To the design office,

We make cleaning equipment and trolleys for hospitals, and our customers now ask for a UV-C disinfection tower: a hand-pushed machine that a cleaner wheels into an empty room, plugs in and starts from outside. We expect to sell 200 a year.

It must run the lamp that our service vans already carry: 254 nm, 320 W, 19 mm tube, 1,554 mm long, G10q base, for upright burning. The rating is 230 V and 2,150 W, from one ordinary socket. We want at least 2,000 microwatts per square centimetre at 1 m, all round. On the move the quartz must be protected: a bed may lean on the column with 150 N. Whatever protects it must be clear of the light within 10 s, without hands.

One person pushes it through doors 800 mm wide and 2,000 mm high, so keep it under 85 kg. The handle must take 250 N sideways and 400 N downward, and the emergency stop 250 N downward. It will be assessed to IEC 61010-1. For stability we ask that it stand a sideways push of a fifth of its weight, at the handle and at the top. For the van it needs two lashing points of 300 N each, for 25 mm straps.

The light harms eyes and skin, so it must go out when anyone walks in. The whole machine is wiped with disinfectant every day, and none may reach lamp contacts or moving parts. Hospital technicians must be able to change a lamp without tools.

The works cost should stay below €6,500, with no more than €30,000 of tooling in all. We have a small machine shop and two fitters.

Regards,
Product manager, hospital hygiene

The designer's answer:

## Six lamps, one socket, one doorway

The rating sets the number of lamps. Six take 6 × 320 = 1,920 W; a seventh makes 2,240 W, over the 2,150 W allowed. Six leave 230 W: up to 36 W for the 24 V supply and 194 W for ballast losses.

A 1,554 mm upright lamp under a 2,000 mm door leaves 446 mm for everything below and above it. I put the lamp's foot 278 mm above the floor and the lid at 1,900 mm.

If a third of the lamp power becomes 254 nm light, that is 640 W. Spread over a cylinder of 1 m radius and 1.5 m height (9.4 m²), it gives 6,800 microwatts per square centimetre before losses. That leaves room for losses, but the light that goes inward should be turned out again.

## Guarding the quartz and aiming the light

A fixed cage throws the same shadows throughout a run and does nothing for the inward light. Lowering the lamps into the base needs a base as deep as the lamps, and with them raised the tower would stand over 3.1 m high, more than most rooms allow.

So each lamp gets a half-round reflector that turns about it. Turned one way, its back covers the lamp; turned 180 degrees, its mirror throws the light into the room, and it can sweep during a run. The lamp stands still, so no slip rings are needed.

The shell is a 6063 extrusion, 96 mm wide with a 1.5 mm wall. The 150 N push at mid-height gives 150 × 1,548 / 4 = 58 N m. The bare arc alone (about 40,000 mm⁴) carries that at some 40 MPa and bends 4 mm, against 14.5 mm between mirror and lamp. The mirror is a separate sheet of pure aluminium.

The lamps stand on a 126 mm radius. The reflectors' 100 mm end discs pass each other by 26 mm, and the shells pass the handle's spokes by 10 mm.

## One motor for six reflectors

Six gearmotors would need six drivers and six home switches, which works against the cost aim. One central idler does the job. With module 1.5, 60-tooth hub gears and a 108-tooth idler, the centre distance is 1.5 × (60 + 108) / 2 = 126 mm, exactly the lamp radius. All six turn in the same sense.

A 15 rpm worm gearmotor drives one hub gear through a 24-tooth pinion. That gives 6 rpm, or 180 degrees in 5 s. Seals and bearings need an estimated 1.6 N m. The driver's current limit allows 0.96 N m at the pinion: 0.96 × 2.5 × 0.9 = 2.16 N m at the reflectors. The motor is rated at 2 N m. A clutch at the pinion slips at 1.15 N m, which spares the worm if somebody forces a reflector by hand.

Each lower hub runs in a sealed 35 × 47 × 7 bearing. Each upper hub runs on a PTFE cup with 3 mm of room above it; the shell must warm by 84 K to use that up.

## Standing up

A push of a fifth of the weight at height h needs a wheel line of h / 5 from the axis, whatever the mass. The casters stand on the diagonals at 320 mm, which puts each pivot 226 mm to the side. A leading wheel can swing in by its 25 mm trail, leaving 201 mm. The handle may therefore stand at most 1,005 mm high; its tube is centred at 980 and tops out at 992.5.

The same push at the top needs 380 mm. The pivots would then be 810 mm apart, wider than the door. Ballast could help only through the standard's 250 N ceiling, and that takes about 240 kg. I keep the door and the mass, and with the casters where they are the shortfall stays. Before release they must go on arms that hold every wheel line 400 mm out, good for 400 / 1,900 = 21 % at the top, a thin margin that has to be tested with the arms' play. They may draw in only for a doorway, where the tower still tips at 10.6 %; that stays open until the buyer and the assessor have judged it. Signs on drum and cap forbid pushing or leaning above the handle.

The chassis is 12 mm steel plate, about 24 kg at the lowest possible place. My mass budget is 64 kg; adding up the pieces gives an estimate of 73 kg, which I use for loads. With 400 N on the handle and only two casters bearing, each takes 560 N of its 785 N rating. The tab's root sees 560 × 86 = 48 N m, or 19 MPa. The arms lengthen that lever, and their strength has to be tested.

## Core and handle

A 100 mm extruded core with a 3 mm wall ties base to cap. The 250 N push acts 602 mm above the lower socket's mouth: 150 N m, 7 MPa.

The handle is a 25 × 2 mm ring, so it can be gripped from any side. Midway between spokes, 400 N on a 403 mm span gives 40 N m, or 52 MPa, as a straight beam; the curve adds twist, so that is only a first estimate. On one spoke, the 16 × 10 mm section where its gusset's fillet ends sees 400 × 66 = 26 N m, or 62 MPa. The emergency stop sits inside the ring, where the ring keeps walls and beds off it, on a short saddle that sees about 20 MPa under 250 N.

## Fluid, and a lamp without tools

V-rings seal each lower hub to the deck and each lamp stalk to its hub; O-rings seal lamp, core and sockets. The drum's top slopes outward.

The lamp's pins clear the stalk after 26.6 mm of lift. The upper cup is deep enough for 28 mm, against a light spring. The foot then swings out, and the lamp leaves between cap and handle with an estimated 5 mm to spare.

## Power, air and people

Six ballasts lie side by side with 10 to 14 mm of air between them. Two 60 m³/h fans carry about 40 W/K at free flow, so 230 W warms the air by 6 K, or 12 K at half flow. A cut-out opens at 60 °C.

Two contactors in series feed the ballasts. The stop button breaks the 24 V to both coils and to the motor driver. Four infrared sensors in the cap drop the contactors on motion. They do not see a person who keeps still. So the start must ask the operator to confirm that the room has been searched, behind beds too, and its door shut; the buzzer in the cap must then sound for 10 s before the lamps light. Neither step is in the controls yet. A dead sensor reads as still too, so a run starts only if each has sensed the operator walking round since the last one. The start comes by radio. The cap's harness and the stop's wires run inside the core and dip over a drain before reaching the controller.

## What 200 a year allows

An injection mould for a 542 mm drum would use up the tooling money, so the drum halves and lid are vacuum formed in ABS, with draft and routed openings. Shell and core are extrusions: two dies, then sawing and drilling. Plates are laser-cut or milled, hubs turned, gears hobbed, the cap band spun. The sensor pods are printed in nylon. Casters, motor, bearings, ballasts, switchgear and lamps are bought.

## Building and servicing it

The gear deck is built on the bench, turned over so that gears and socket plate go on from above, then stood in the chassis on four posts. Switchgear and controller slide in on trays, wired in the open. Core, handle and top plate follow, then the reflectors, which lean in under the top plate; covers and cap close it. Three screws free a reflector once its cup and lamp are out; its hub, bearing and gear stay in the deck.

## Check against the brief

The model still has the casters at 320 mm, without the arms: how these draw in, lock and carry the tower has yet to be worked out.

- Lamp type: met, 320 W, 19 × 1,554 mm, G10q, for upright burning.
- 230 V, 2,150 W: to be tested; met if the ballasts lose no more than 194 W.
- 2,000 microwatts per square centimetre at 1 m: to be tested.
- 150 N on the column: met for strength at mid-height, about 40 MPa of the alloy's 170 and 4 mm of the 14.5 to the lamp. With the wheels blocked, such a push tips the tower if it comes higher than 0.96 m, and in a doorway that stays open until the buyer says how high a bed can lean there; with the arms out the limit is 716 × 400 / 150 = 1,909 mm, well above a bed.
- Clear within 10 s: to be tested; 5 s if the drag estimate holds.
- Door: met, 655 of 800 mm with pedals turned outward and 1,902 of 2,000 mm over the lid's screws; the arms, drawn in, must still pass.
- Under 85 kg: to be weighed; the 73 kg estimate leaves 12 kg for the arms.
- Handle and stop loads: strength to be tested; first sums give some 60 MPa, without the ring's twist. The 250 N sideways is a load on the handle, to be tested with the tower held: left free with its wheels blocked, it tips at about 147 N, just above the 716 / 5 = 143 N asked for stability. The arms should raise that to 716 × 400 / 980 = 292 N.
- Push at the handle: to be tested; the sums clear it by only 1 to 3 %.
- Push at the top: missed. It tips at 10.6 % of its weight, about 76 N.
- Lashing points: met; 300 × 46 / 4 = 3.5 N m gives 163 MPa in 6 mm rod, against 235 for S235, and the 25 mm strap has 26 mm of straight bar.
- Light out on entry: to be tested; a still person is the weak spot until the search and the warning are built in. A door beyond the sensors' 5 m, or a sensor that dies during a run, calls for a monitored door switch, which the model lacks.
- Wiping: to be tested at the seals; missed at the upper hubs, which run on their cups unsealed and need a seal each, whose drag adds to the estimated 1.6 N m.
- Lamp change without tools: to be tried, as 5 mm is little.
- IEC 61010-1: missed on the push at the top; the rest to be tested. A finger caught between reflector and spoke should feel about 26 N, but up to 99 N if the drag falls away, also to be tested.
- Cost and tooling: not costed. The single motor, formed covers and extrusions serve them; the arms, the upper hubs' seals and the door switch add to the cost and must be counted in.

design.py (build123d, millimetres) builds the pieces and their assembly, and ends with product, the parts list, where each made piece names the folder of its shop programs. Its other words: bodies: what moves as one, the first standing still; joins: how the copies of a body hold; joints: a tree, each at 0 in the pose drawn; holds_by: the pair that keeps a setting, or hand, or load; stops: copies that meet at the end of a range; couples: gears, screws, belts and cables; rolls: how it runs on the floor; cables: drawn only; order: each copy with the way it comes from, and how far; show: about six seconds of the product at work; along: threaded on before the wire is fixed; yearly: how many are made in a year; spec: the ratings, loads, sizes and flows of such a product; drives: what moves each axis; tolerances: datums, sizes and fits that matter, by piece. Part 1 of 3:

FILE: design.py
"""UV-C disinfection tower: six fixed amalgam lamps, each with a reflector that turns round it, on four braked casters."""
import math

from build123d import *


HEIGHT = 1900
CLEAR = {3: 3.4, 4: 4.5, 5: 5.5, 6: 6.6, 8: 9}  # clearance holes
PITCH = {3: 0.5, 4: 0.7, 5: 0.8, 6: 1, 8: 1.25}
TAP_DRILL = {3: 2.5, 4: 3.3, 5: 4.2, 6: 5, 8: 6.8}
CSK_HEAD = 2.24  # ISO 10642 head over thread diameter
EDGE = 0.5  # lead-in chamfers and broken edges

# ---- Casters and chassis
CASTER_R, CASTER_H = 320, 139  # against tipping, the casters stand at the very ends of the tabs
CASTER_TRAIL = 25  # short, since a leading wheel swings in by as much
CASTER_ANGLES = (225, 315, 45, 135)
WHEEL_D, WHEEL_W = 100, 32
CASTER_PLATE, CASTER_PLATE_T, CASTER_HOLES = (70, 90), 3, (52, 72)
PEDAL_PIVOT, PEDAL_SWING = (-34, 112), 10
CHASSIS_R, CHASSIS_T = 264, 12  # a third of the tower's mass, and its lowest
TAB_W, TAB_REACH = 104, 357
TAB_CSK_D = 7  # breaks the mouths of the casters' tapped holes, which lie open on top of the tabs
FLOOR = CASTER_H + CHASSIS_T  # top of the chassis
LOOP_X, LOOP_Y, LOOP_W, LOOP_DROP, LOOP_ROD, LOOP_BEND = 126, -212, 46, 16, 6, 10  # tie-down loops, clear of the swivelling forks

# ---- Base cover
DRUM_R, DRUM_Z, DRUM_DRAFT, COVER_WALL = 271, 135, 1, 3
SHOULDER_Z, CROWN_R, CROWN_Z = 250, 246, 272
COVER_LAND_R = 200
COVER_SEAM, COVER_GAP, COVER_LIFT = 1, 1, 0.5  # between the halves, round the collar, over the lower plate
RIB_R, RIB_W = 202, 8  # ribs under the seams lead wiping fluid down the wall
GASKET_R, GASKET_W, GASKET_FREE, REBATE_DEPTH = 192.5, 10, 8, 5  # foam under the rim, squeezed by 2.5, and by 2 where the cover is formed thin; it meets the ribs
BLOCK_ANGLES, BLOCK_R, BLOCK_W, BLOCK_T = (15, 75, 105, 165), 256, 30, 10
LABEL_Z, LABEL_W, LABEL_H, LABEL_GAP = 147, 94, 64, 2
LABEL_ARC = math.degrees(LABEL_W / DRUM_R)
WINDOW_W, WINDOW_TOP, WINDOW_ROUND = 44, 232, 4  # at the back, round the mains switch, which lies sunk in it

# ---- Gear deck
LAMP_R = 126
LAMP_ANGLES = tuple(range(60, 420, 60))
SLIT_ANGLES = tuple(range(30, 390, 60))
PLATE_T, LOWER_R, LOWER_TOP, REBATE_R = 12, 200, 273, 191
LOWER_Z = LOWER_TOP - PLATE_T
COLLAR_R, COLLAR_T, COLLAR_ROUND = 187.5, 8, 3
COLLAR_SCREW_R = 150
BEARING_D, BEARING_OD, BEARING_W, SHOULDER_D = 35, 47, 7, 44  # 6807-2RS
SEAL_D, SEAL_DEPTH = 72, 5  # a V-ring VA-55, 9 wide, is fitted at 7
POST_R, POST_AF, POST_STUD, POST_FOOT, POST_HOLE, SPACER_STUD = 185, 17, 15, 24, 8.4, 11
POST_ANGLES = (50, 130, 230, 310)  # the ballasts lie between them; front and back stay open, for the switchgear and the controller
SOCKET_PLATE_T, SOCKET_PLATE_TOP, SOCKET_PLATE_FRONT, SOCKET_PLATE_BAY = 4, 232, -128, 200
SOCKET_PLATE_Z = SOCKET_PLATE_TOP - SOCKET_PLATE_T
POST_L, SPACER_L = SOCKET_PLATE_Z - FLOOR, LOWER_Z - SOCKET_PLATE_TOP
MODULE, HUB_TEETH, IDLER_TEETH, PINION_TEETH, BACKLASH = 1.5, 60, 108, 24, 0.2
ACETAL_SHIFT = -0.15  # 0.45 of room in each mesh; 30 K of warmth take 0.33
GEAR_Z, GEAR_W, GEAR_BOSS_D, GEAR_NOSE_D = 240, 12, 42.5, 38.5
GEAR_PLAY = 0.2  # between bearing and circlip
TOOTH_LEAD = 1  # chamfer on the tooth ends that meet as a gear goes on
GEAR_H = LOWER_TOP - BEARING_W - GEAR_Z - GEAR_PLAY
IDLER_Z, IDLER_W, IDLER_H, IDLER_BORE, IDLER_BOSS_D = 241, 10, 19.5, 50, 62
PILOT_D = 40  # the idler spindle's pilots in both plates
CLUTCH_Z, CLUTCH_D, CLUTCH_BOSS_H, CLUTCH_NECK_D, LINING_T = 233, 28, 8, 10, 1
PINION_W, PINION_BORE, MOTOR_SHAFT_D, MOTOR_SHAFT_L, SHAFT_FLAT = 11, 14, 8, 22, 3
CONE_D, CONE_BORE, CONE_T, CONE_FREE, CONE_FITTED = 20, 10.2, 0.5, 1.15, 0.7  # disc spring DIN 2093 C 20, 250 N as fitted
CLUTCH_BAND = 0.03  # plus or minus, on the pinion's width and the hub's length, which set the spring and keep it from going flat
PINION_Z = CLUTCH_Z + CLUTCH_BOSS_H + LINING_T
CLUTCH_H = PINION_Z + PINION_W + CONE_FITTED - CLUTCH_Z
PINION_REACH, PINION_ANGLE = MODULE * (HUB_TEETH + PINION_TEETH) / 2, 90  # from the first hub gear toward the back
MOTOR_HOLES, MOTOR_PILOT_D, MOTOR_L, MOTOR_DROP = [(x, y) for x in (-9, 31) for y in (-14, 14)], 16, 111, 17
MOTOR_MIDDLE, MOTOR_PLATE, MOTOR_PLATE_Y, MOTOR_PLATE_T, MOTOR_NOTCH, MOTOR_SETTING = 11, (94, 68), -12, 5, (54, 19), 1
MOTOR_PLATE_HOLES = [(MOTOR_MIDDLE + x, -36) for x in (-37, 37)]
MOTOR_Z = SOCKET_PLATE_Z - MOTOR_PLATE_T
MAGNET_R, MAGNET_D, MAGNET_H, MAGNET_POCKET, HOME_L, HOME_GAP = 32, 10, 3, 10.2, 40, 2
KEY_W, KEY_L, KEY_Z, KEY_DEPTH = 4, 14, 251, 2  # DIN 6885 A, a small size for the hollow hub
CLIP_T, CLIP_GROOVE_D, CLIP_GROOVE_W = 1.5, 33, 1.6  # DIN 471 35 x 1.5

# ---- Reflectors
SHELL_Z, SHELL_L = 290, 1548
SHELL_DEPTH, SHELL_HALF, SHELL_WALL, SHELL_RIM = 40, 48, 1.5, -5
PORT_ANGLES, PORT_INSET, PORT_SLIT, PORT_THREAD, RIB_Y = (-66, 0, 66), 3.8, 1.8, 14, 16
MIRROR_R, MIRROR_T, MIRROR_ARC, MIRROR_PLAY = 48, 0.5, 124, 0.25  # the lamp is at the focus, half the radius from the apex
MIRROR_L = SHELL_L - 0.4
DISC_D, DISC_T, DISC_BORE, DISC_SCREW_R, DISC_SCREW_ANGLES = 100, 6, 39.5, 24, (90, 180, 270)
SWIVEL_D, SWIVEL_H = 42, 1  # the narrow seat on which the lower disc rocks
SHOULDER_SCREW_D, SHOULDER_SCREW_L, SHOULDER_SCREW_THREAD, DISC_HOLE = 5, 8, 5, 5.5  # 1 of play under the heads: the disc swivels by 1 degree
HUB_Z, UPPER_HUB_Z = SHELL_Z - DISC_T - SWIVEL_H, SHELL_Z + SHELL_L + DISC_T  # the hubs' flanges, on the side of the discs
FLANGE_D, FLANGE_T, HUB_PILOT_D, HUB_PILOT_H = 56, 6, 39.2, 3
HUB_END_Z, HUB_BORE, NECK_D = 235, 28, 38
RIM_D, RIM_H, RIM_EDGE = 38.6, 8, 0.3  # stands over the disc; its top is the counterface of the stalk's V-ring VA-25, flat to 38
UPPER_HUB_BORE, UPPER_HUB_LEAD = 26.3, 1.5  # PTFE grows 0.17 in it when hot
SHELL_TILT = 3.25  # leaning out so far, a reflector passes the top plate and the handle

# ---- Lamps
LAMP_D, LAMP_L, LAMP_Z, LAMP_BASE_D, LAMP_BASE_L = 19, 1554, 278, 19.5, 24
LAMP_PINS, LAMP_PIN_D, LAMP_PIN_L = (7.92, 6.35), 2.36, 7.6  # G10q
HOLDER_D, HOLDER_BORE, SOCKET_L = 26, 20, 22
STALK_H, STALK_THREAD, STALK_PITCH, STALK_STUD, STALK_FLAT, STALK_BORE = 65, 16, 1.5, 14, 7, 10
STALK_SEAT = LAMP_Z - SOCKET_L - SOCKET_PLATE_TOP
STALK_SCREW_Z = STALK_SEAT + SOCKET_L / 2
O_RING, O_RING_Z, O_GROOVE_D, O_GROOVE_W = (19, 2), 60, 22.6, 2.7  # squeezed by 22 % on the lamp's base
CUP_D, CUP_BORE, CUP_MOUTH_D, CUP_LEAD, CUP_SHOULDER_D, CUP_SHOULDER_H = 25.95, 21, 23, 4, 32, 4
CUP_GRIP, CUP_DEPTH, CUP_FLOOR, CUP_SEAT_D, CUP_SEAT_H = 7, 58, 3, 15.9, 3  # the lamp's head stands 7 deep in it
CUP_Z = LAMP_Z + LAMP_L - CUP_GRIP
SPRING_OD, SPRING_WIRE, SPRING_FREE, SPRING_COILS = 16, 1.1, 60, 8  # 4 N as fitted, 18 N with the lamp lifted
SPRING_L = CUP_DEPTH - CUP_GRIP

# ---- Core and handle
CORE_D, CORE_WALL, CORE_LAND_W, CORE_LAND_T = 100, 3, 10, 8  # cold drawn to 100 h11
SLEEVE_D, SLEEVE_BORE, SOCKET_BORE, SLEEVE_SINK = 112, 100.4, 100.25, 0.5
FOOT_D, FOOT_H, FOOT_SCREW_R, SOCKET_H, SOCKET_ROWS = 140, 24, 62, 105, (58, 92)
SPIGOT_D, SPIGOT_BORE, SPIGOT_H, CORE_SEAT, FOOT_TAP, FOOT_DRILL = 96, 88, 3, 5, 17, 20
SPOKE_ANGLES, HANDLE_SCREW_ANGLES = (270, 30, 150), (90, 210, 330)
HANDLE_Z, HANDLE_R, HANDLE_TUBE, HANDLE_WALL = 980, 232.5, 25, 2
HANDLE_SLEEVE_Z, HANDLE_SLEEVE_L, HANDLE_ROWS = 870, 145, (20, 133)
SPOKE_T, SPOKE_H, GUSSET_R, GUSSET_H = 10, 16, 150, 90
CORE_RING, CORE_GROOVE_D, CORE_GROOVE_W, CORE_RING_SUNK = (99, 2.5), 103.9, 3.3, 4.5  # O-rings in the mouths of sockets and sleeve, squeezed by 22 %
FOOT_RING, FOOT_GROOVE_D, FOOT_RING_Z, COLLAR_BORE, COLLAR_LEAD = (136, 2.5), 136.5, 4, 140.4, 0.8  # and between the lower socket's foot and the collar

# ---- Emergency stop: at hand height behind the column, inside the handle ring, which guards it
STOP_ANGLE, STOP_R, STOP_Z = 90, 188, 993  # 29 clear of the turning reflectors
STOP_HOLE, STOP_L, STOP_TRAVEL = 22.5, 42, 4  # IEC 60947-5-1 panel hole
HOUSING_D, HOUSING_H, HOUSING_TOP, HOUSING_BORE = 48, 66, 3, 38.4
HOUSING_THREAD, HOUSING_PITCH, HOUSING_THREAD_L, BLANK_L = 40, 1.5, 12, 9  # EN 60423, for the blanking plug
CONDUIT_D, CONDUIT_BORE, CONDUIT_HOLE, CONDUIT_SUNK = 10, 6, 10.2, 3
LINER_BORE, LINER_R, LINER_L = 4, 38, 132  # a sleeve from inside the core to inside the housing keeps the wires from chafing
CONDUIT_L = STOP_R - HOUSING_D / 2 + CONDUIT_SUNK - SLEEVE_D / 2

# ---- Cap
TOP_R, TOP_Z, TOP_T = 160, 1853, 10  # 3 over the upper hubs, which rise as the shells warm
TOP_FACE = TOP_Z + TOP_T
CORE_Z = LOWER_TOP + CORE_SEAT
CORE_L = TOP_Z - CORE_SEAT - CORE_Z
BAND_R, BAND_H, BAND_T, BAND_ROUND, GLAND_HOLE = 183, 34, 2, 6, 12.5
CAP_Z = TOP_FACE + BAND_T
SIGN_ANGLES, SIGN_W, SIGN_H, SIGN_DROP = (30, 150), 60, 24, 8  # on the band's wall, toward the sides and the back
SIGN_ARC = math.degrees(SIGN_W / BAND_R)
RING_R, RING_T, RING_H = 162, 3, 20
LID_R, LID_FLAT_R, LID_EDGE_H, LID_ROUND, LID_T, LID_DRAFT, LID_GAP = 163, 110, 9, 5, 3, 3, 0.2
LID_Z = CAP_Z + RING_H + LID_GAP
LID_SCREW_R, CARRIER_SCREW_R = 85, 140
SOUND_AT, SOUND_D, SOUND_PITCH, MEMBRANE_D, MEMBRANE_T = (-29, 58), 3, 6, 24, 0.3  # sound holes in the lid, over the buzzer, shut against drips by a membrane
CARRIER_R, CARRIER_WALL, CARRIER_FLOOR, CARRIER_DISC_R = 156, 2, 2.5, 94
SENSOR_ANGLES, SENSOR_D, SENSOR_L, SENSOR_SUNK = (45, 135, 225, 315), 10, 18, 10
SENSOR_DROP, SENSOR_TILT = 7, 35  # in the band's wall, looking down: 110 degrees reach from 20 above level to plumb
POD_H, POD_FOOT, POD_CREST, POD_PLAY = 7, 54, 34, 0.3
POD_NOSE_W, POD_NOSE_R, POD_NOSE_DROP, POD_TONGUE_W, POD_SCREWS = 16, 173, 15.5, 8, [(170, -13), (170, 13)]
LEAD_WAY_W, LEAD_WAY_H = 4, 4.5  # for a sensor's lead
LED_ARC, LED_PITCH, LED_W, LED_Z = 80, 16.7, 10, 10

# ---- Electrics in the base
BALLAST_L, BALLAST_W, BALLAST_H, BALLAST_END, BALLAST_END_H = 250, 68, 54, 12, 38  # 0.9 l
BALLAST_HOLES, BALLAST_THREAD, BALLAST_STATUS = (24, 226), 10, 18
BALLAST_X, BALLAST_PITCH, BALLAST_Y = 41, 78, -119  # side by side, with 10 of air between them and 14 in the middle
BALLAST_XS = [side * (BALLAST_X + k * BALLAST_PITCH) for side in (-1, 1) for k in range(3)]
FAN, FAN_T, FAN_HOLES, FAN_FILTER_T = 60, 25, 50, 4
FAN_AT, OUTLET_AT = [(x, -152) for x in (161, -161)], [(x, 166) for x in (158, -158)]  # air comes in at the front, runs along the ballasts, and leaves at the back
GRILLE, GRILLE_W, DRAIN_D = ((-18, 40), (0, 56), (18, 40)), 10, 10  # too narrow for a finger
CUT_OUT_AT, CUT_OUT_D, CUT_OUT_H = (-70, 30), 16, 14  # thermal cut-out, over the ballasts
TRAY_T, TRAY_BEND, STANDOFF_D = 3, 4, 4.2
TRAY_TOP = FLOOR + TRAY_T
SWITCHGEAR_W, SWITCHGEAR_YS, SWITCHGEAR_NOTCH, SWITCHGEAR_SCREWS = 218, (-228, -156), (40, 16), [(-101, -198), (101, -198)]
RAIL_Y, RAIL_L, RAIL_STUDS = -178, 188, (-80, 80)
RAIL_W, RAIL_H, DEVICE_L, DEVICE_H, TERMINAL_Z = 35, 7.5, 85, 44, 24  # EN 60715 rail, DIN 43880 cases
FILTER_X, CONTACTOR_XS, SUPPLY_X = -75, (-44, 44), 75
CONTROL_TRAY_W, CONTROL_TRAY_YS, CONTROL_TRAY_SCREWS = 170, (133, 230), [(-36, 236), (36, 236)]
PANEL_W, PANEL_Y, PANEL_TOP, SWITCH_Z = 94, 259, 240, 201
BREAKER_HOLE, BREAKER_L, ROCKER_SUNK, ROCKER_SWING = (22, 45), 40, 2, 16
INLET_Y, INLET_D, INLET_HOLES, INLET_TOP, PLUG_END_Z = -238, 28, 31, 26, 43
INLET_HOLE = INLET_D + 0.5
EARTH_AT, COLUMN_EARTH_AT, PANEL_EARTH_AT = (-128, -198), (-135, -112), (-62, 219)
NUT6_H, TOOTHED_T, LUG_T, WASHER_T = 5.2, 0.7, 1, 1.2
CORD_END, CORD_D = (520, -800), 8  # the first metre of the cord
PCB_T, XH_PITCH, XH_H = 1.6, 2.5, 9.8  # JST XH sockets with their plugs
CONTROL_AT, CONTROL_SIZE, CONTROL_LIFT = (0, 172), (160, 72), 8
CONTROL_HOLES = [(x, y) for x in (-75, 0, 75) for y in (-31, 31)]
CONTROL_PLUGS = {  # reference: ways, x, y on the board
    "J1": (2, 72, 10), "J2": (6, -32, 29), "J3": (3, -62, 29), "J4": (3, -64, -21), "J5": (3, 54, -21), "J6": (2, 72, -12), "J7": (2, -72, 8),
    "J8": (6, -5, -21), "J9": (3, -22, -21), "J10": (3, -35, -21), "J11": (3, -48, -21), "J12": (3, 12, -21), "J13": (3, 25, -21), "J14": (3, 38, -21),
    "J15": (5, 17, 29), "J16": (4, -49, 29)}  # stop button and cut-out: closed contacts, whose plugs must fit no other socket
CAP_BOARD_AT, CAP_BOARD_SIZE, CAP_BOARD_LIFT = (0, 50), (104, 64), 5
CAP_BOARD_HOLES = [(x, y) for x in (-47.5, 47.5) for y in (-27.5, 27.5)]
CAP_PLUGS = {
    "J1": (6, 0, -25), "J2": (3, 44, 16), "J3": (3, -44, 16), "J4": (3, -20, -25), "J5": (3, 20, -25),
    "J6": (2, 45, -4), "J7": (2, 30, 26), "J8": (2, -45, -4), "J9": (2, 34, -25)}

ON_BASE = (Align.CENTER, Align.CENTER, Align.MIN)
HANGING = (Align.CENTER, Align.CENTER, Align.MAX)
FLIP = Rot(0, 180, 0)


def polar(r, angle, z=0):
    return (r * math.cos(math.radians(angle)), r * math.sin(math.radians(angle)), z)


def at(r, angle, z=0):
    """A place on a circle round the tower, its x pointing outward."""
    return Rot(0, 0, angle) * Pos(r, 0, z)


def radial(r, angle, z):
    """The same, its z pointing outward."""
    return at(r, angle, z) * Rot(0, 90, 0)


def corners(size):
    return [(x * size[0] / 2, y * size[1] / 2) for x in (-1, 1) for y in (-1, 1)]


def half_section(*points, rounds=()):
    """A profile of (radius, z) points to revolve about z; rounds are (index of a corner, radius)."""
    with BuildSketch(Plane.XZ, mode=Mode.PRIVATE) as sketch:
        with BuildLine():
            Polyline(*points, close=True)
        make_face()
        for k, r in rounds:
            fillet(sketch.vertices().sort_by_distance((*points[k], 0))[0], r)
    return sketch.sketch


def tapped_hole(d, thread, drilled):
    """A blind tapped hole that runs down from z = 0."""
    core = TAP_DRILL[d] / 2
    with BuildPart(mode=Mode.PRIVATE) as hole:
        revolve(half_section((0, 0), (d / 2, 0), (d / 2, -thread), (core, -thread), (core, -drilled), (0, -drilled - 0.6 * core)), Axis.Z)
    return hole.part


def teeth_outline(teeth, shift=0):
    """Involute teeth of 20 degrees, one centred on +x."""
    pitch, pressure = MODULE * teeth / 2, math.radians(20)
    base, tip, root = pitch * math.cos(pressure), pitch + (1 + shift) * MODULE, pitch - (1.25 - shift) * MODULE
    thickness = (math.pi * MODULE - BACKLASH) / 2 + 2 * shift * MODULE * math.tan(pressure)
    involute = lambda a: math.tan(a) - a
    half = lambda r: math.degrees(thickness / 2 / pitch + involute(pressure) - involute(math.acos(min(base / r, 1))))
    with BuildSketch(mode=Mode.PRIVATE) as sketch:
        with BuildLine():
            for k in range(teeth):
                mid, step = 360 * k / teeth, 360 / teeth
                flank = lambda side, a=mid: [polar(r, a + side * half(r)) for r in (root, pitch, tip)]
                ThreePointArc(*flank(-1))
                ThreePointArc(flank(-1)[2], polar(tip, mid), flank(1)[2])
                ThreePointArc(*flank(1)[::-1])
                ThreePointArc(flank(1)[0], polar(root, mid + step / 2), flank(-1, mid + step)[0])
        make_face()
    return sketch.sketch


# ================================================================ Chassis and base cover

CASTER_SCREWS = [at(CASTER_R, a) * Pos(x, y) for a in CASTER_ANGLES for x, y in corners(CASTER_HOLES)]
BALLAST_PLACES = [Pos(x, BALLAST_Y) * Rot(0, 0, 90) for x in BALLAST_XS]
BALLAST_SCREWS = [p * Pos(x, 0) for p in BALLAST_PLACES for x in BALLAST_HOLES]
FAN_SCREWS = [Pos(*fan) * Pos(*c) for fan in FAN_AT for c in corners((FAN_HOLES, FAN_HOLES))]
INLET_SCREWS = [Pos(x, INLET_Y + y) for x, y in corners((INLET_HOLES, INLET_HOLES))]
CONTROL_SCREWS = [Pos(*CONTROL_AT) * Pos(*c) for c in CONTROL_HOLES]
COVER_SCREWS = [at(BLOCK_R, a + half) for half in (0, 180) for a in BLOCK_ANGLES]
LOOP_LEGS = [Pos(s * LOOP_X + x, LOOP_Y) for s in (-1, 1) for x in (-LOOP_W / 2, LOOP_W / 2)]
TRAY_SCREWS = [Pos(*p) for p in SWITCHGEAR_SCREWS + CONTROL_TRAY_SCREWS]
CHASSIS_TAPPED = [(6, CASTER_SCREWS), (5, TRAY_SCREWS), (4, FAN_SCREWS), (3, INLET_SCREWS)]
CHASSIS_DRILLED = [(CLEAR[4], COVER_SCREWS + BALLAST_SCREWS), (CLEAR[6], [Pos(*EARTH_AT)]), (LOOP_ROD + 0.2, LOOP_LEGS), (POST_HOLE, [at(POST_R, a) for a in POST_ANGLES])]


def chassis_blank():
    with BuildSketch(mode=Mode.PRIVATE) as blank:
        Circle(CHASSIS_R)
        for angle in CASTER_ANGLES[:2]:
            RectangleRounded(2 * TAB_REACH, TAB_W, 5, rotation=angle)
        Circle(DRAIN_D / 2, mode=Mode.SUBTRACT)  # under the drip loop of the core's leads
        with Locations((0, INLET_Y)):
            Circle(INLET_HOLE / 2, mode=Mode.SUBTRACT)
        for offset, length in GRILLE:
            with Locations([(x, y + offset) for x, y in FAN_AT + OUTLET_AT]):
                SlotOverall(length, GRILLE_W, mode=Mode.SUBTRACT)
    return blank.sketch


def make_chassis():
    with BuildPart() as chassis:
        extrude(chassis_blank(), CHASSIS_T)
        chamfer(chassis.faces().filter_by(Plane.XY).edges(), EDGE)  # hands meet the tabs, the rim and the grilles
        for d, places in CHASSIS_TAPPED + CHASSIS_DRILLED:
            with Locations(places):
                Hole(d / 2)
        with Locations(up(CHASSIS_T, CASTER_SCREWS)):
            CounterSinkHole(3, TAB_CSK_D / 2, counter_sink_angle=90)
    return chassis.part


def make_tie_loop():
    """Hangs under the chassis; its legs are plug-welded in it."""
    with BuildPart() as loop:
        with BuildLine(Plane.XZ) as path:
            FilletPolyline((-LOOP_W / 2, CHASSIS_T - 1), (-LOOP_W / 2, -LOOP_DROP), (LOOP_W / 2, -LOOP_DROP), (LOOP_W / 2, CHASSIS_T - 1), radius=LOOP_BEND)
        with BuildSketch(Plane((-LOOP_W / 2, 0, CHASSIS_T - 1))):
            Circle(LOOP_ROD / 2)
        sweep(path=path.line)
    return loop.part


def drum_radius(z):
    return DRUM_R - (z - DRUM_Z) * math.tan(math.radians(DRUM_DRAFT))


def drum_section(inset, bottom):
    """The drum as a solid, its faces set in by inset; z is the height above the floor."""
    land = LOWER_TOP + COVER_LIFT + COVER_WALL - inset
    slope = math.atan2(CROWN_Z - SHOULDER_Z, drum_radius(SHOULDER_Z) - CROWN_R)
    shoulder_z, crown_r = SHOULDER_Z - inset * math.tan(math.pi / 4 - slope / 2), CROWN_R - inset * math.tan(slope / 2)
    return half_section((0, bottom), (drum_radius(bottom) - inset, bottom), (drum_radius(shoulder_z) - inset, shoulder_z), (crown_r, CROWN_Z - inset), (COVER_LAND_R, land), (0, land),
                        rounds=((2, 9 - inset), (3, 12 - inset)))


def make_base_cover():
    """One half of the drum; the halves meet on the x axis and press on the foam round the lower plate."""
    with BuildPart() as cover:
        revolve(drum_section(0, DRUM_Z), Axis.Z)
        revolve(drum_section(COVER_WALL, DRUM_Z - 1), Axis.Z, mode=Mode.SUBTRACT)
        Cylinder(COLLAR_R + COVER_GAP, 2 * LOWER_TOP, align=ON_BASE, mode=Mode.SUBTRACT)
        split(bisect_by=Plane((0, COVER_SEAM / 2, 0), z_dir=(0, 1, 0)), keep=Keep.TOP)
        with Locations([at(DRUM_R, a, FLOOR + 0.5) for a in CASTER_ANGLES[2:]]):
            Box(40, TAB_W + 2, 30, align=HANGING, mode=Mode.SUBTRACT)
    return cover.part


def make_rear_cover():
    """The other half, with a window for the breaker"""
    with BuildPart() as cover:
        add(make_base_cover())
        with BuildSketch(Plane((0, COVER_LAND_R, WINDOW_TOP), x_dir=(1, 0, 0), z_dir=(0, -1, 0))):
            RectangleRounded(WINDOW_W, WINDOW_TOP, WINDOW_ROUND, align=(Align.CENTER, Align.MAX))
        extrude(amount=-DRUM_R, mode=Mode.SUBTRACT)
    return cover.part


def rib_blank():
    """x is the radius from the tower's axis, y the height above the floor."""
    inside = Plane.XZ.to_local_coords(drum_section(COVER_WALL + 0.1, DRUM_Z))
    with BuildSketch(mode=Mode.PRIVATE) as blank:
        add(inside)
        add(Pos(-RIB_W, -RIB_W) * inside, mode=Mode.SUBTRACT)
        with Locations((RIB_R, FLOOR + 2)):
            Rectangle(DRUM_R, LOWER_TOP, align=Align.MIN, mode=Mode.INTERSECT)
    return blank.sketch


def make_seam_rib():
    """Bonded under the edge of the back half with methacrylate, which fills 2 mm; the front half laps onto it"""
    with BuildPart() as rib:
        extrude(rib_blank(), BLOCK_T, dir=(0, 0, 1))
    return rib.part


def block_blank():
    with BuildSketch(mode=Mode.PRIVATE) as blank:
        with Locations((1, 0)):
            Rectangle(22, BLOCK_W)
        with Locations((-BLOCK_R, 0)):
            Circle(round(drum_radius(FLOOR + BLOCK_T) - COVER_WALL - 0.05, 1), mode=Mode.INTERSECT)
    return blank.sketch


def make_cover_block():
    """Set in a jig from the cover's outside, and bonded like the ribs; takes a heat-set insert"""
    with BuildPart() as block:
        extrude(block_blank(), BLOCK_T)
        Hole(2.5)
    return block.part


def make_label():
    """One gives the ratings; the other warns of the light, and forbids pushing above the handle or against the brakes."""
    with BuildPart() as label:
        low, high = drum_radius(LABEL_Z), drum_radius(LABEL_Z + LABEL_H)
        revolve(half_section((low, LABEL_Z), (low + 0.3, LABEL_Z), (high + 0.3, LABEL_Z + LABEL_H), (high, LABEL_Z + LABEL_H)), Axis.Z, LABEL_ARC)
    return label.part


# ================================================================ Casters: z = 0 is the floor, the wheel trails toward -y

def make_caster_plate():
    with BuildPart() as plate:
        with BuildSketch(Plane.XY.offset(CASTER_H)):
            RectangleRounded(*CASTER_PLATE, 6)
            with Locations(corners(CASTER_HOLES)):
                Circle(CLEAR[6] / 2, mode=Mode.SUBTRACT)
        extrude(amount=-CASTER_PLATE_T)
        under = CASTER_H - CASTER_PLATE_T
        revolve(half_section((0, under), (26, under), (26, 130), (24, 128), (8, 128), (8, 118), (14, 118), (14, 114), (0, 114)), Axis.Z)
    return plate.part


def make_caster_fork():
    axle = (-CASTER_TRAIL, WHEEL_D / 2)
    with BuildPart() as fork:
        with BuildSketch(Plane.YZ) as cheek:
            Polygon((16, 121), (-48, 121), (-51, 98), (axle[0] - 14, 37), (axle[0] + 10, 37), (16, 92), align=None)
            fillet(cheek.vertices().group_by(Axis.Y)[0], 11)
            fillet(cheek.vertices().filter_by_position(Axis.Y, 90, 101), 25)
        extrude(amount=23, both=True)
        with Locations((0, 0, 117.05)):
            Box(WHEEL_W + 3, 200, 100, align=HANGING, mode=Mode.SUBTRACT)
        revolve(half_section((0, 128), (25, 128), (27, 126), (27, 110), (23, 104), (0, 104)), Axis.Z)
        revolve(half_section((0, 128), (8.1, 128), (8.1, 118.1), (14.5, 118.1), (14.5, 104), (0, 104)), Axis.Z, mode=Mode.SUBTRACT)
        with Locations((0, PEDAL_PIVOT[0], 117)):
            Box(WHEEL_W + 3, 12, 5, align=ON_BASE, mode=Mode.SUBTRACT)
        with Locations((0, *axle)):
            Cylinder(4, 46, rotation=(0, 90, 0))
            with Locations((-24, 0), (24, 0)):
                Cylinder(7, 2, rotation=(0, 90, 0))
        with Locations((0, *PEDAL_PIVOT)):
            Cylinder(2.5, 46, rotation=(0, 90, 0))
    return fork.part


def make_caster_wheel():
    with BuildPart() as wheel:
        r, w = WHEEL_D / 2, WHEEL_W / 2
        revolve(half_section((4.05, -w - 1.3), (10, -w - 1.3), (12, -w + 2), (34, -w + 2), (36, -w), (r, -w), (r, w), (36, w), (34, w - 2), (12, w - 2), (10, w + 1.3), (4.05, w + 1.3),
                             rounds=((5, 11), (6, 11))), Axis.Z)
    return wheel.part


def make_caster_pedal():
    """Trodden down, its shoe bears on the tread. The caster's own latch and swivel lock are left undrawn"""
    shoe_r, pivot = 4, Vector(*PEDAL_PIVOT)
    locked = Vector(-CASTER_TRAIL, WHEEL_D / 2) + Vector(polar(WHEEL_D / 2 + shoe_r, 125))
    shoe = pivot + (locked - pivot).rotate(Axis.Z, -PEDAL_SWING)
    with BuildPart() as pedal:
        with BuildSketch(Plane.YZ):
            Polygon(PEDAL_PIVOT, (pivot.X, 117), (-54, 117), (-74, 101), (-74, 95), (shoe.X, shoe.Y), (-51, 109), (pivot.X, 107), align=None)
            with Locations(pivot):
                Circle(5)
                Circle(2.55, mode=Mode.SUBTRACT)
            with Locations(shoe):
                Circle(shoe_r)
        extrude(amount=WHEEL_W / 2 + 1.3, both=True)
        with BuildSketch(Plane.YZ):
            Polygon((-72, 102), (-92, 95), (-98, 97), (-99, 91), (-92, 89), (-72, 96), align=None)
        extrude(amount=21, both=True)
    return pedal.part


# ================================================================ Gear deck

def stud_section(root, length, way):
    """An M8 stud with its relief, which stands on the height root and points up (1) or down (-1)."""
    return half_section(*[(r, root + way * z) for r, z in ((0, 0), (3.1, 0), (3.1, 2.5), (4, 2.5), (4, length - 1), (3, length), (0, length))])


def hex_pillar(length, stud, foot=0):
    """Hexagon pillar with an M8 stud on top; its foot has another stud, or is tapped."""
    with BuildPart() as pillar:
        with BuildSketch():
            RegularPolygon(POST_AF / 2, 6, major_radius=False)
        extrude(amount=length)
        revolve(stud_section(length, stud, 1), Axis.Z)
        if foot:
            revolve(stud_section(0, foot, -1), Axis.Z)
        else:
            with Locations(FLIP):
                add(tapped_hole(8, 16, 20), mode=Mode.SUBTRACT)
    return pillar.part


def make_post():
    """Its foot leads the deck into the chassis."""
    return hex_pillar(POST_L, POST_STUD, POST_FOOT)


def make_deck_spacer():
    return hex_pillar(SPACER_L, SPACER_STUD)


MESH_PLACE = Pos(*polar(LAMP_R, LAMP_ANGLES[0])) * at(PINION_REACH, PINION_ANGLE)
MOTOR_PLACE = MESH_PLACE * Rot(0, 0, 90)  # the motor lies across the back, over the controller
HOME_PLACE = at(LAMP_R + MAGNET_R, LAMP_ANGLES[1])


def stalk_section(play):
    """The stalk's stud with its flat, grown by play."""
    with BuildSketch(mode=Mode.PRIVATE) as section:
        Circle(STALK_THREAD / 2 + play)
        with Locations((STALK_FLAT + play, 0)):
            Rectangle(STALK_THREAD, STALK_THREAD, align=(Align.MIN, Align.CENTER), mode=Mode.SUBTRACT)
    return section.sketch


def socket_plate_blank():
    with BuildSketch(mode=Mode.PRIVATE) as blank:
        Circle(LOWER_R)
        with Locations((0, SOCKET_PLATE_FRONT)):
            Rectangle(SOCKET_PLATE_BAY, LOWER_R, align=(Align.CENTER, Align.MAX), mode=Mode.SUBTRACT)
        with Locations(MOTOR_PLACE * Pos(MOTOR_MIDDLE, MOTOR_PLATE_Y)):
            RectangleRounded(*MOTOR_PLATE, 6)
        with Locations(MOTOR_PLACE * Pos(MOTOR_MIDDLE, MOTOR_NOTCH[1])):
            RectangleRounded(MOTOR_NOTCH[0], 2 * MOTOR_PLATE[1], 4, align=(Align.CENTER, Align.MAX), mode=Mode.SUBTRACT)
        with Locations([MOTOR_PLACE * Pos(*p) for p in MOTOR_PLATE_HOLES]):
            SlotCenterToCenter(2 * MOTOR_SETTING, CLEAR[5], rotation=90, mode=Mode.SUBTRACT)
        Circle(PILOT_D / 2 + 0.1, mode=Mode.SUBTRACT)
        with PolarLocations(LAMP_R, 6):
            add(stalk_section(0.15), mode=Mode.SUBTRACT)
        holes = [(8.3, [at(POST_R, a) for a in POST_ANGLES]), (8.5, [HOME_PLACE]), (CLEAR[4], [Pos(*CUT_OUT_AT)]),
                 (CLEAR[6], [Pos(*COLUMN_EARTH_AT)]), (56, [at(LAMP_R, a) for a in SLIT_ANGLES])]
        for d, places in holes:
            with Locations(places):
                Circle(d / 2, mode=Mode.SUBTRACT)
    return blank.sketch


def make_socket_plate():
    """Carries the lamp stalks, the motor plate, the home switch and the thermal cut-out under the gears."""
    with BuildPart() as plate:
        extrude(socket_plate_blank(), SOCKET_PLATE_T)
    return plate.part


def motor_plate_blank():
    with BuildSketch(mode=Mode.PRIVATE) as blank:
        with Locations((MOTOR_MIDDLE, MOTOR_PLATE_Y)):
            RectangleRounded(*MOTOR_PLATE, 6)
        Circle(MOTOR_PILOT_D / 2 + 0.15, mode=Mode.SUBTRACT)
    return blank.sketch


def make_motor_plate():
    """Slides in from the back with motor and pinion; the slots above it set the mesh."""
    with BuildPart() as plate:
        extrude(motor_plate_blank(), MOTOR_PLATE_T)
        with Locations(MOTOR_HOLES):
            Hole(CLEAR[4] / 2)
        with Locations(MOTOR_PLATE_HOLES):
            Hole(2.5)
    return plate.part


def seat_cutter(d, depth, lead=EDGE):
    """A bore that runs down from z = 0, with its lead-in."""
    with BuildPart(mode=Mode.PRIVATE) as cutter:
        revolve(half_section((0, 0), (d / 2 + lead, 0), (d / 2, -lead), (d / 2, -depth), (0, -depth)), Axis.Z)
    return cutter.part


def make_lower_plate():
    """Its top is z = 0. Seats the six bearings and the core."""
    with BuildPart() as plate:
        revolve(half_section((0, 0), (REBATE_R, 0), (REBATE_R, -REBATE_DEPTH), (LOWER_R, -REBATE_DEPTH), (LOWER_R, -PLATE_T), (0, -PLATE_T)), Axis.Z)
        Hole(PILOT_D / 2)
        add(seat_cutter(SPIGOT_D, SPIGOT_H + 0.5), mode=Mode.SUBTRACT)
        with PolarLocations(LAMP_R, 6):
            Hole(SHOULDER_D / 2)
            add(seat_cutter(BEARING_OD, BEARING_W), mode=Mode.SUBTRACT)
        with PolarLocations(FOOT_SCREW_R, 6):
            Hole(CLEAR[8] / 2)
        with Locations([at(POST_R, a) for a in POST_ANGLES]):
            Hole(4)
        with PolarLocations(COLLAR_SCREW_R, 6, SLIT_ANGLES[0]):
            Hole(2.5)
    return plate.part


def make_collar():
    """The visible deck; its top is z = 0. It keeps the bearings' outer rings in their seats."""
    with BuildPart() as collar:
        Cylinder(COLLAR_R, COLLAR_T, align=HANGING)
        fillet(collar.edges().sort_by(Axis.Z)[-1], COLLAR_ROUND)
        add(seat_cutter(COLLAR_BORE, COLLAR_T, COLLAR_LEAD), mode=Mode.SUBTRACT)
        with PolarLocations(LAMP_R, 6):
            CounterBoreHole(SHOULDER_D / 2, SEAL_D / 2, SEAL_DEPTH)
        with PolarLocations(COLLAR_SCREW_R, 6, SLIT_ANGLES[0]):
            CounterSinkHole(CLEAR[5] / 2, CSK_HEAD * 2.5, counter_sink_angle=90)
    return collar.part


def tooth_lead(teeth, z, way):
    """What is turned off the tooth ends at the height z, on the upper (1) or lower (-1) face."""
    tip = MODULE * (teeth / 2 + 1 + ACETAL_SHIFT)
    return half_section((tip - TOOTH_LEAD - 1, z + way), (tip + 1, z + way), (tip + 1, z - way * (TOOTH_LEAD + 1)))


def make_hub_gear():
    with BuildPart() as gear:
        extrude(teeth_outline(HUB_TEETH, ACETAL_SHIFT), GEAR_W)
        revolve(tooth_lead(HUB_TEETH, GEAR_W, 1), Axis.Z, mode=Mode.SUBTRACT)
        Cylinder(GEAR_BOSS_D / 2, GEAR_H - 1, align=ON_BASE)
        Cylinder(GEAR_NOSE_D / 2, GEAR_H, align=ON_BASE)  # faces the inner ring only
        with Locations((0, 0, GEAR_H)):
            add(seat_cutter(BEARING_D, GEAR_H), mode=Mode.SUBTRACT)
        Box(BEARING_D / 2 + KEY_W - KEY_DEPTH + 0.1, KEY_W, GEAR_H, align=(Align.MIN, Align.CENTER, Align.MIN), mode=Mode.SUBTRACT)
        with Locations(Pos(MAGNET_R, 0) * FLIP):  # timing mark: outward when closed; one gear carries the home magnet here
            CounterBoreHole(1.5, MAGNET_POCKET / 2, MAGNET_H)
    return gear.part


def make_home_magnet():
    with BuildPart() as magnet:
        Cylinder(MAGNET_D / 2, MAGNET_H, align=ON_BASE)
        with Locations(FLIP):
            CounterSinkHole(CLEAR[3] / 2, CSK_HEAD * 1.5, counter_sink_angle=90)
    return magnet.part


def make_idler():
    """Has 18 teeth from one hub gear to the next, and so needs no timing mark."""
    with BuildPart() as gear:
        extrude(teeth_outline(IDLER_TEETH, ACETAL_SHIFT), IDLER_W)
        revolve(tooth_lead(IDLER_TEETH, 0, -1), Axis.Z, mode=Mode.SUBTRACT)
        Cylinder(IDLER_BOSS_D / 2, IDLER_H, align=ON_BASE)
        with Locations((0, 0, IDLER_H)):
            add(seat_cutter(IDLER_BORE, IDLER_H), mode=Mode.SUBTRACT)
    return gear.part


SPINDLE_D, SPINDLE_PILOT_D, SPINDLE_PILOTS = IDLER_BORE - 0.15, PILOT_D - 0.05, (3.5, 6)


def make_idler_spindle():
    """Hollow, for the cap harness; its pilots line up the two plates."""
    pilot, journal, flange, step = SPINDLE_PILOT_D / 2, SPINDLE_D / 2, IDLER_BOSS_D / 2, IDLER_Z - SOCKET_PLATE_TOP
    low, high = -SPINDLE_PILOTS[0], SPACER_L + SPINDLE_PILOTS[1]
    with BuildPart() as spindle:
        revolve(half_section((HUB_BORE / 2, low), (pilot - EDGE, low), (pilot, low + EDGE), (pilot, 0), (flange, 0), (flange, step), (journal, step), (journal, SPACER_L - EDGE),
                             (journal - EDGE, SPACER_L), (pilot, SPACER_L), (pilot, high - EDGE), (pilot - EDGE, high), (HUB_BORE / 2, high)), Axis.Z)
    return spindle.part


CLUTCH_JOURNAL_D, CLUTCH_STEP, CLUTCH_BORE_L = PINION_BORE - 0.05, CLUTCH_H - CONE_FITTED - 0.5, MOTOR_Z + MOTOR_SHAFT_L + 1 - CLUTCH_Z


def make_clutch_hub():
    """Set-screwed to the motor's shaft. The disc spring clamps the pinion on its lining, which slips at 1.15 N m.
    The washer is screwed hard onto the neck, and so sets the spring; a slip drags on it with 0.2 N m, a tenth of its screw's tightening torque."""
    boss, journal, neck = CLUTCH_D / 2, CLUTCH_JOURNAL_D / 2, CLUTCH_NECK_D / 2
    with BuildPart() as hub:
        revolve(half_section((0, 0), (boss, 0), (boss, CLUTCH_BOSS_H), (journal, CLUTCH_BOSS_H), (journal, CLUTCH_STEP - EDGE), (journal - EDGE, CLUTCH_STEP), (neck, CLUTCH_STEP),
                             (neck, CLUTCH_H), (0, CLUTCH_H)), Axis.Z)
        Hole(2.5)
        with Locations(FLIP):
            add(seat_cutter(MOTOR_SHAFT_D, CLUTCH_BORE_L), mode=Mode.SUBTRACT)
        with Locations(radial(0, 0, CLUTCH_BOSS_H / 2)):
            Cylinder(2, CLUTCH_D, align=ON_BASE, mode=Mode.SUBTRACT)
    return hub.part


def make_pinion():
    with BuildPart() as pinion:
        extrude(teeth_outline(PINION_TEETH), PINION_W)
        with Locations(FLIP):
            add(seat_cutter(PINION_BORE, PINION_W), mode=Mode.SUBTRACT)
    return pinion.part


def make_clutch_spring():
    """Drawn free, 0.45 into its washer."""
    with BuildPart() as cone:
        revolve(half_section((CONE_BORE / 2, CONE_FREE - CONE_T), (CONE_D / 2, 0), (CONE_D / 2, CONE_T), (CONE_BORE / 2, CONE_FREE)), Axis.Z)
    return cone.part


def make_gearmotor():
    """Worm gearmotor with a Hall encoder; z = 0 is its mounting face, the motor lies along +x."""
    with BuildPart() as motor:
        with BuildSketch():
            with Locations((MOTOR_MIDDLE, 0)):
                RectangleRounded(58, 40, 4)
        extrude(amount=-2 * MOTOR_DROP)
        Cylinder(MOTOR_PILOT_D / 2, 3, align=ON_BASE)
        with Locations(radial(40, 0, -MOTOR_DROP)):
            Cylinder(15.5, 57, align=ON_BASE)
            Cylinder(14, MOTOR_L - 40, align=ON_BASE)
        revolve(half_section((0, 3), (4.02, 3), (4.02, -12), (12, -12), (12, -20), (0, -20)), Axis.Z, mode=Mode.SUBTRACT)
        with Locations(MOTOR_HOLES):
            Hole(2, 8)
    return motor.part


def make_gearmotor_shaft():
    with BuildPart() as shaft:
        r = MOTOR_SHAFT_D / 2 - 0.01
        revolve(half_section((0, -19.95), (11.5, -19.95), (11.5, -12.05), (r, -12.05), (r, MOTOR_SHAFT_L - EDGE), (r - EDGE, MOTOR_SHAFT_L), (0, MOTOR_SHAFT_L)), Axis.Z)
        with Locations((SHAFT_FLAT, 0, 5)):
            Box(5, 10, MOTOR_SHAFT_L, align=(Align.MIN, Align.CENTER, Align.MIN), mode=Mode.SUBTRACT)
    return shaft.part

def make_key():
    with BuildPart() as key:
        with BuildSketch(Plane.YZ):
            SlotOverall(KEY_L, KEY_W, rotation=90)
        extrude(amount=KEY_W)
    return key.part


def make_circlip():
    with BuildPart() as clip:
        with BuildSketch():
            with Locations((0.8, 0)):
                Circle(19.6)
            with Locations((-19.5, 0)):
                RectangleRounded(6, 13, 2)
            Circle(CLIP_GROOVE_D / 2, mode=Mode.SUBTRACT)
            with Locations((-19.5, 0)):
                Rectangle(10, 3, mode=Mode.SUBTRACT)
            with Locations((-19.6, 4), (-19.6, -4)):
                Circle(1.25, mode=Mode.SUBTRACT)
        extrude(amount=CLIP_T)
    return clip.part


def ring(bore, outside, height, edge=0):
    with BuildPart() as part:
        Cylinder(outside / 2, height, align=ON_BASE)
        Hole(bore / 2)
        if edge:
            chamfer(part.edges().filter_by(GeomType.CIRCLE), edge)
    return part.part


def v_ring(shaft_d, section, fitted):
    """Stretched onto its shaft; z = 0 is the face that its lip wipes."""
    r, root = shaft_d / 2 - 0.5, 0.4 * fitted
    with BuildPart() as seal:
        revolve(half_section(*[(r + k * section, z) for k, z in ((0, fitted), (0.7, fitted), (0.9, root + 0.2), (0.3, root), (1.1, 0.6), (1.04, 0), (0.92, 0), (0, 0.7 * root))]), Axis.Z)
    return seal.part


# ================================================================ Reflectors: the lamp is at the origin, the blue back toward +x

PORTS = [((SHELL_DEPTH - PORT_INSET) * math.cos(math.radians(a)), (SHELL_HALF - PORT_INSET) * math.sin(math.radians(a))) for a in PORT_ANGLES]


def mirror_section(play):
    """The arc of the mirror sheet, grown by play."""
    arc = MIRROR_ARC + 2 * math.degrees(play / MIRROR_R)
    with BuildSketch(mode=Mode.PRIVATE) as sketch:
        with BuildLine():
            inner, outer = (CenterArc((-MIRROR_R / 2, 0), r, -arc / 2, arc) for r in (MIRROR_R - play, MIRROR_R + MIRROR_T + play))
            Line(inner @ 0, outer @ 0)
            Line(inner @ 1, outer @ 1)
        make_face()
    return sketch.sketch


def shell_section():
    with BuildSketch(mode=Mode.PRIVATE) as section:
        Ellipse(SHELL_DEPTH, SHELL_HALF)
        Ellipse(SHELL_DEPTH - SHELL_WALL, SHELL_HALF - SHELL_WALL, mode=Mode.SUBTRACT)
        with Locations((SHELL_RIM, 0)):
            Rectangle(50, 100, align=(Align.MAX, Align.CENTER), mode=Mode.SUBTRACT)
        for side in (-1, 1):  # lips that take the mirror's edges, and ribs behind it
            with Locations((SHELL_RIM + 2.75, side * (SHELL_HALF - 4.75))):
                Rectangle(5.5, 8)
            with Locations((SHELL_DEPTH - 11, side * RIB_Y)):
                Rectangle(15, SHELL_WALL)
        with Locations(PORTS):
            Circle(PORT_INSET - 0.2)
            Circle(TAP_DRILL[4] / 2, mode=Mode.SUBTRACT)
        for port, angle in zip(PORTS, PORT_ANGLES):
            with Locations(Pos(*port) * Rot(0, 0, angle)):
                Rectangle(PORT_INSET, PORT_SLIT, align=(Align.MAX, Align.CENTER), mode=Mode.SUBTRACT)
        add(mirror_section(MIRROR_PLAY), mode=Mode.SUBTRACT)
        fillet(section.vertices().group_by(Axis.X)[0], 1.5)
        fillet([v for v in section.vertices() if abs(math.hypot(v.X / (SHELL_DEPTH - SHELL_WALL), v.Y / (SHELL_HALF - SHELL_WALL)) - 1) < 1e-4], 0.8)
    return max(section.sketch.faces(), key=lambda face: face.area)


def make_reflector_shell():
    """Straightened to 1 mm of bow, and faced square at both ends."""
    with BuildPart() as shell:
        extrude(shell_section(), SHELL_L, dir=(0, 0, 1))
        with Locations((0, 0, 0), (0, 0, SHELL_L)), Locations(PORTS):
            Hole(2, PORT_THREAD)
    return shell.part


def make_mirror():
    with BuildPart() as liner:
        extrude(mirror_section(0), MIRROR_L, dir=(0, 0, 1))
    return liner.part


DISC_SCREWS = [polar(DISC_SCREW_R, a)[:2] for a in DISC_SCREW_ANGLES]
LOWER_HUB_L = HUB_Z - HUB_END_Z
JOURNAL_D, GEAR_SEAT_D = BEARING_D + 0.01, BEARING_D - 0.04  # k5 in the bearing


def make_end_disc():
    """Closes each end of a shell, on which z = 0 lies. The hub's screws are reached through the reflector's open side."""
    with BuildPart() as disc:
        Cylinder(DISC_D / 2, DISC_T, align=ON_BASE)
        Hole(DISC_BORE / 2)
        with Locations(DISC_SCREWS):
            Hole(DISC_HOLE / 2)
        with Locations([(x, y, DISC_T) for x, y in PORTS]):
            CounterSinkHole(CLEAR[4] / 2, CSK_HEAD * 2, DISC_T, 90)
    return disc.part


def make_lower_hub():
    """Stays in the deck when its reflector is taken off; z = 0 is the top of its flange. The disc rests on the narrow seat, and three shoulder screws drive it
    without clamping it: a bowed shell aligns itself to its cup, and tilts the bearing only by its weight, with 0.5 N m"""
    flange, pilot, rim, neck, journal, seat, groove = FLANGE_D / 2, HUB_PILOT_D / 2, RIM_D / 2, NECK_D / 2, JOURNAL_D / 2, GEAR_SEAT_D / 2, CLIP_GROOVE_D / 2
    shoulder, gear, end = LOWER_TOP - HUB_Z, GEAR_Z - HUB_Z, -LOWER_HUB_L
    with BuildPart() as hub:
        revolve(half_section((HUB_BORE / 2, RIM_H), (rim - RIM_EDGE, RIM_H), (rim, RIM_H - RIM_EDGE), (rim, HUB_PILOT_H + pilot - rim), (pilot, HUB_PILOT_H), (pilot, SWIVEL_H),
                             (SWIVEL_D / 2, SWIVEL_H), (SWIVEL_D / 2, 0), (flange - EDGE, 0), (flange, -EDGE), (flange, -FLANGE_T), (neck, -FLANGE_T), (neck, shoulder), (journal, shoulder), (journal, shoulder - BEARING_W),
                             (seat, shoulder - BEARING_W - 1), (seat, gear), (groove, gear), (groove, gear - CLIP_GROOVE_W), (seat, gear - CLIP_GROOVE_W), (seat, end + EDGE),
                             (seat - EDGE, end), (HUB_BORE / 2 + EDGE, end), (HUB_BORE / 2, end + EDGE)), Axis.Z)
        with BuildSketch(Plane.YZ.offset(BEARING_D / 2 - KEY_DEPTH)):
            with Locations((0, KEY_Z - HUB_Z)):
                SlotOverall(KEY_L + 0.2, KEY_W, rotation=90)
        extrude(amount=KEY_W, mode=Mode.SUBTRACT)
        with Locations(DISC_SCREWS):
            Hole(2)
    return hub.part


def make_shoulder_screw():
    """z = 0 is the shoulder that bears on the hub."""
    head, shoulder, top = 4, SHOULDER_SCREW_D / 2, SHOULDER_SCREW_L + 4
    with BuildPart() as part:
        revolve(half_section((0, -SHOULDER_SCREW_THREAD), (2 - EDGE, -SHOULDER_SCREW_THREAD), (2, EDGE - SHOULDER_SCREW_THREAD), (2, 0), (shoulder, 0), (shoulder, SHOULDER_SCREW_L),
                             (head, SHOULDER_SCREW_L), (head, top - EDGE), (head - EDGE, top), (0, top)), Axis.Z)
        with BuildSketch(Plane.XY.offset(top)):
            RegularPolygon(1.5, 6, major_radius=False)
        extrude(amount=-2, mode=Mode.SUBTRACT)
    return part.part


def make_upper_hub():
    """Runs on the lamp cup, and floats on it as the shell warms; z = 0 is the face on the disc"""
    flange, pilot, bore = FLANGE_D / 2, HUB_PILOT_D / 2, UPPER_HUB_BORE / 2
    with BuildPart() as hub:
        revolve(half_section((bore, -DISC_T), (pilot - EDGE, -DISC_T), (pilot, EDGE - DISC_T), (pilot, 0), (flange, 0), (flange, FLANGE_T - EDGE), (flange - EDGE, FLANGE_T),
                             (bore + UPPER_HUB_LEAD, FLANGE_T), (bore, FLANGE_T - UPPER_HUB_LEAD)), Axis.Z)
        with Locations(DISC_SCREWS):
            Hole(2)
    return hub.part


# ================================================================ Lamps and their holders

def make_lamp():
    """Quartz tube between two ceramic ends; z = 0 is the face of its G10q base."""
    tube, base = LAMP_D / 2, LAMP_BASE_D / 2
    with BuildPart() as lamp:
        revolve(half_section((0, 0), (base - EDGE, 0), (base, EDGE), (base, LAMP_BASE_L), (tube, LAMP_BASE_L), (tube, LAMP_L - LAMP_BASE_L), (base, LAMP_L - LAMP_BASE_L),
                             (base, LAMP_L - EDGE), (base - EDGE, LAMP_L), (0, LAMP_L)), Axis.Z)
        with GridLocations(*LAMP_PINS, 2, 2):
            Cylinder(LAMP_PIN_D / 2, LAMP_PIN_L, align=HANGING)
    return lamp.part


def make_lamp_socket():
    """Ceramic G10q socket, with a funnel for each pin"""
    with BuildPart() as socket:
        Cylinder(HOLDER_BORE / 2 - 0.1, SOCKET_L, align=HANGING)
        with GridLocations(*LAMP_PINS, 2, 2):
            CounterSinkHole(LAMP_PIN_D / 2, LAMP_PIN_D, LAMP_PIN_L + 1, 90)
    return socket.part


def make_lamp_stalk():
    """Stands still inside the turning hub, keyed by its flat, and passes the lamp's lead. An O-ring seals it to the lamp and a V-ring to the hub"""
    thread = STALK_THREAD / 2
    with BuildPart() as stalk:
        revolve(half_section((0, -STALK_STUD), (thread - 1, -STALK_STUD), (thread, 1 - STALK_STUD), (thread, 0), (HOLDER_D / 2, 0),
                             (HOLDER_D / 2, STALK_H - EDGE), (HOLDER_D / 2 - EDGE, STALK_H), (0, STALK_H)), Axis.Z)
        with Locations((STALK_FLAT, 0)):
            Box(STALK_THREAD, STALK_THREAD, STALK_STUD, align=(Align.MIN, Align.CENTER, Align.MAX), mode=Mode.SUBTRACT)
        Hole(STALK_BORE / 2)
        with Locations((0, 0, STALK_H)):
            add(seat_cutter(HOLDER_BORE, STALK_H - STALK_SEAT, 1), mode=Mode.SUBTRACT)
        with Locations((0, 0, O_RING_Z)):
            Cylinder(O_GROOVE_D / 2, O_GROOVE_W, mode=Mode.SUBTRACT)
        with Locations(radial(0, 0, STALK_SCREW_Z)):
            Cylinder(1.5, HOLDER_D, align=ON_BASE, mode=Mode.SUBTRACT)
    return stalk.part


def o_ring(bore, cord):
    with BuildPart() as seal:
        Torus((bore + cord) / 2, cord / 2)
    return seal.part


CUP_H, CUP_SHOULDER_Z = CUP_DEPTH + CUP_FLOOR, TOP_FACE - CUP_SHOULDER_H - CUP_Z


def make_lamp_cup():
    """The reflector's upper axle, shut in between top plate and cap band; z = 0 is its mouth. Its seat grips the spring's end coil.
    A lamp is changed without tools. It is pushed 28 up into the cup; its foot is swung out to the drum's shoulder, so that it leaves the cup, and led 25 degrees along it.
    Its head is led 30 degrees the other way and out under the band. It passes band and handle by 5 and the stop by 20, and is lifted out between them"""
    outside, shoulder, bore, seat = CUP_D / 2, CUP_SHOULDER_D / 2, CUP_BORE / 2, CUP_SEAT_D / 2
    low, high, step = CUP_SHOULDER_Z, CUP_SHOULDER_Z + CUP_SHOULDER_H, CUP_DEPTH - CUP_SEAT_H
    with BuildPart() as cup:
        revolve(half_section((CUP_MOUTH_D / 2, 0), (outside - EDGE, 0), (outside, EDGE), (outside, low), (shoulder, low), (shoulder, high), (outside, high), (outside, CUP_H - 1),
                             (outside - 1, CUP_H), (0, CUP_H), (0, CUP_DEPTH), (seat, CUP_DEPTH), (seat, step + EDGE), (seat + EDGE, step), (bore, step), (bore, CUP_LEAD)), Axis.Z)
    return cup.part


def make_lamp_spring():
    return ring(SPRING_OD - 2 * SPRING_WIRE, SPRING_OD, SPRING_L)


# ================================================================ Core and handle

SLEEVE_CSK = CSK_HEAD * 5 + 2 * SLEEVE_SINK
SOCKET_SCREWS = [(a, z) for a in SPOKE_ANGLES for row in SOCKET_ROWS for z in (LOWER_TOP + row, TOP_Z - row)]
HANDLE_SCREWS = [(a, HANDLE_SLEEVE_Z + row) for a in HANDLE_SCREW_ANGLES for row in HANDLE_ROWS]
SOCKET_SPIGOT_D = SPIGOT_D - 0.06


def core_section():
    """A tube with six lands inside, thick enough to tap."""
    with BuildSketch(mode=Mode.PRIVATE) as room:
        Circle(CORE_D / 2 - CORE_WALL)
        with PolarLocations(CORE_D / 2 - CORE_LAND_T, 6, SLIT_ANGLES[0]):
            Rectangle(CORE_LAND_T, CORE_LAND_W, align=(Align.MIN, Align.CENTER), mode=Mode.SUBTRACT)
        fillet([v for v in room.vertices() if abs(v.Y) > 1], 1.5)
    with BuildSketch(mode=Mode.PRIVATE) as section:
        Circle(CORE_D / 2)
        add(room.sketch, mode=Mode.SUBTRACT)
    return section.sketch


def make_core():
    with BuildPart() as core:
        extrude(core_section(), CORE_L)
        with Locations([radial(CORE_D / 2, a, z - CORE_Z) for a, z in SOCKET_SCREWS + HANDLE_SCREWS]):
            Hole(2.5, CORE_LAND_T + 2)
        with Locations(radial(CORE_D / 2, STOP_ANGLE, HANDLE_Z - CORE_Z)):  # for the stop's leads
            Hole(CONDUIT_BORE / 2, CORE_LAND_T + 2)
    return core.part
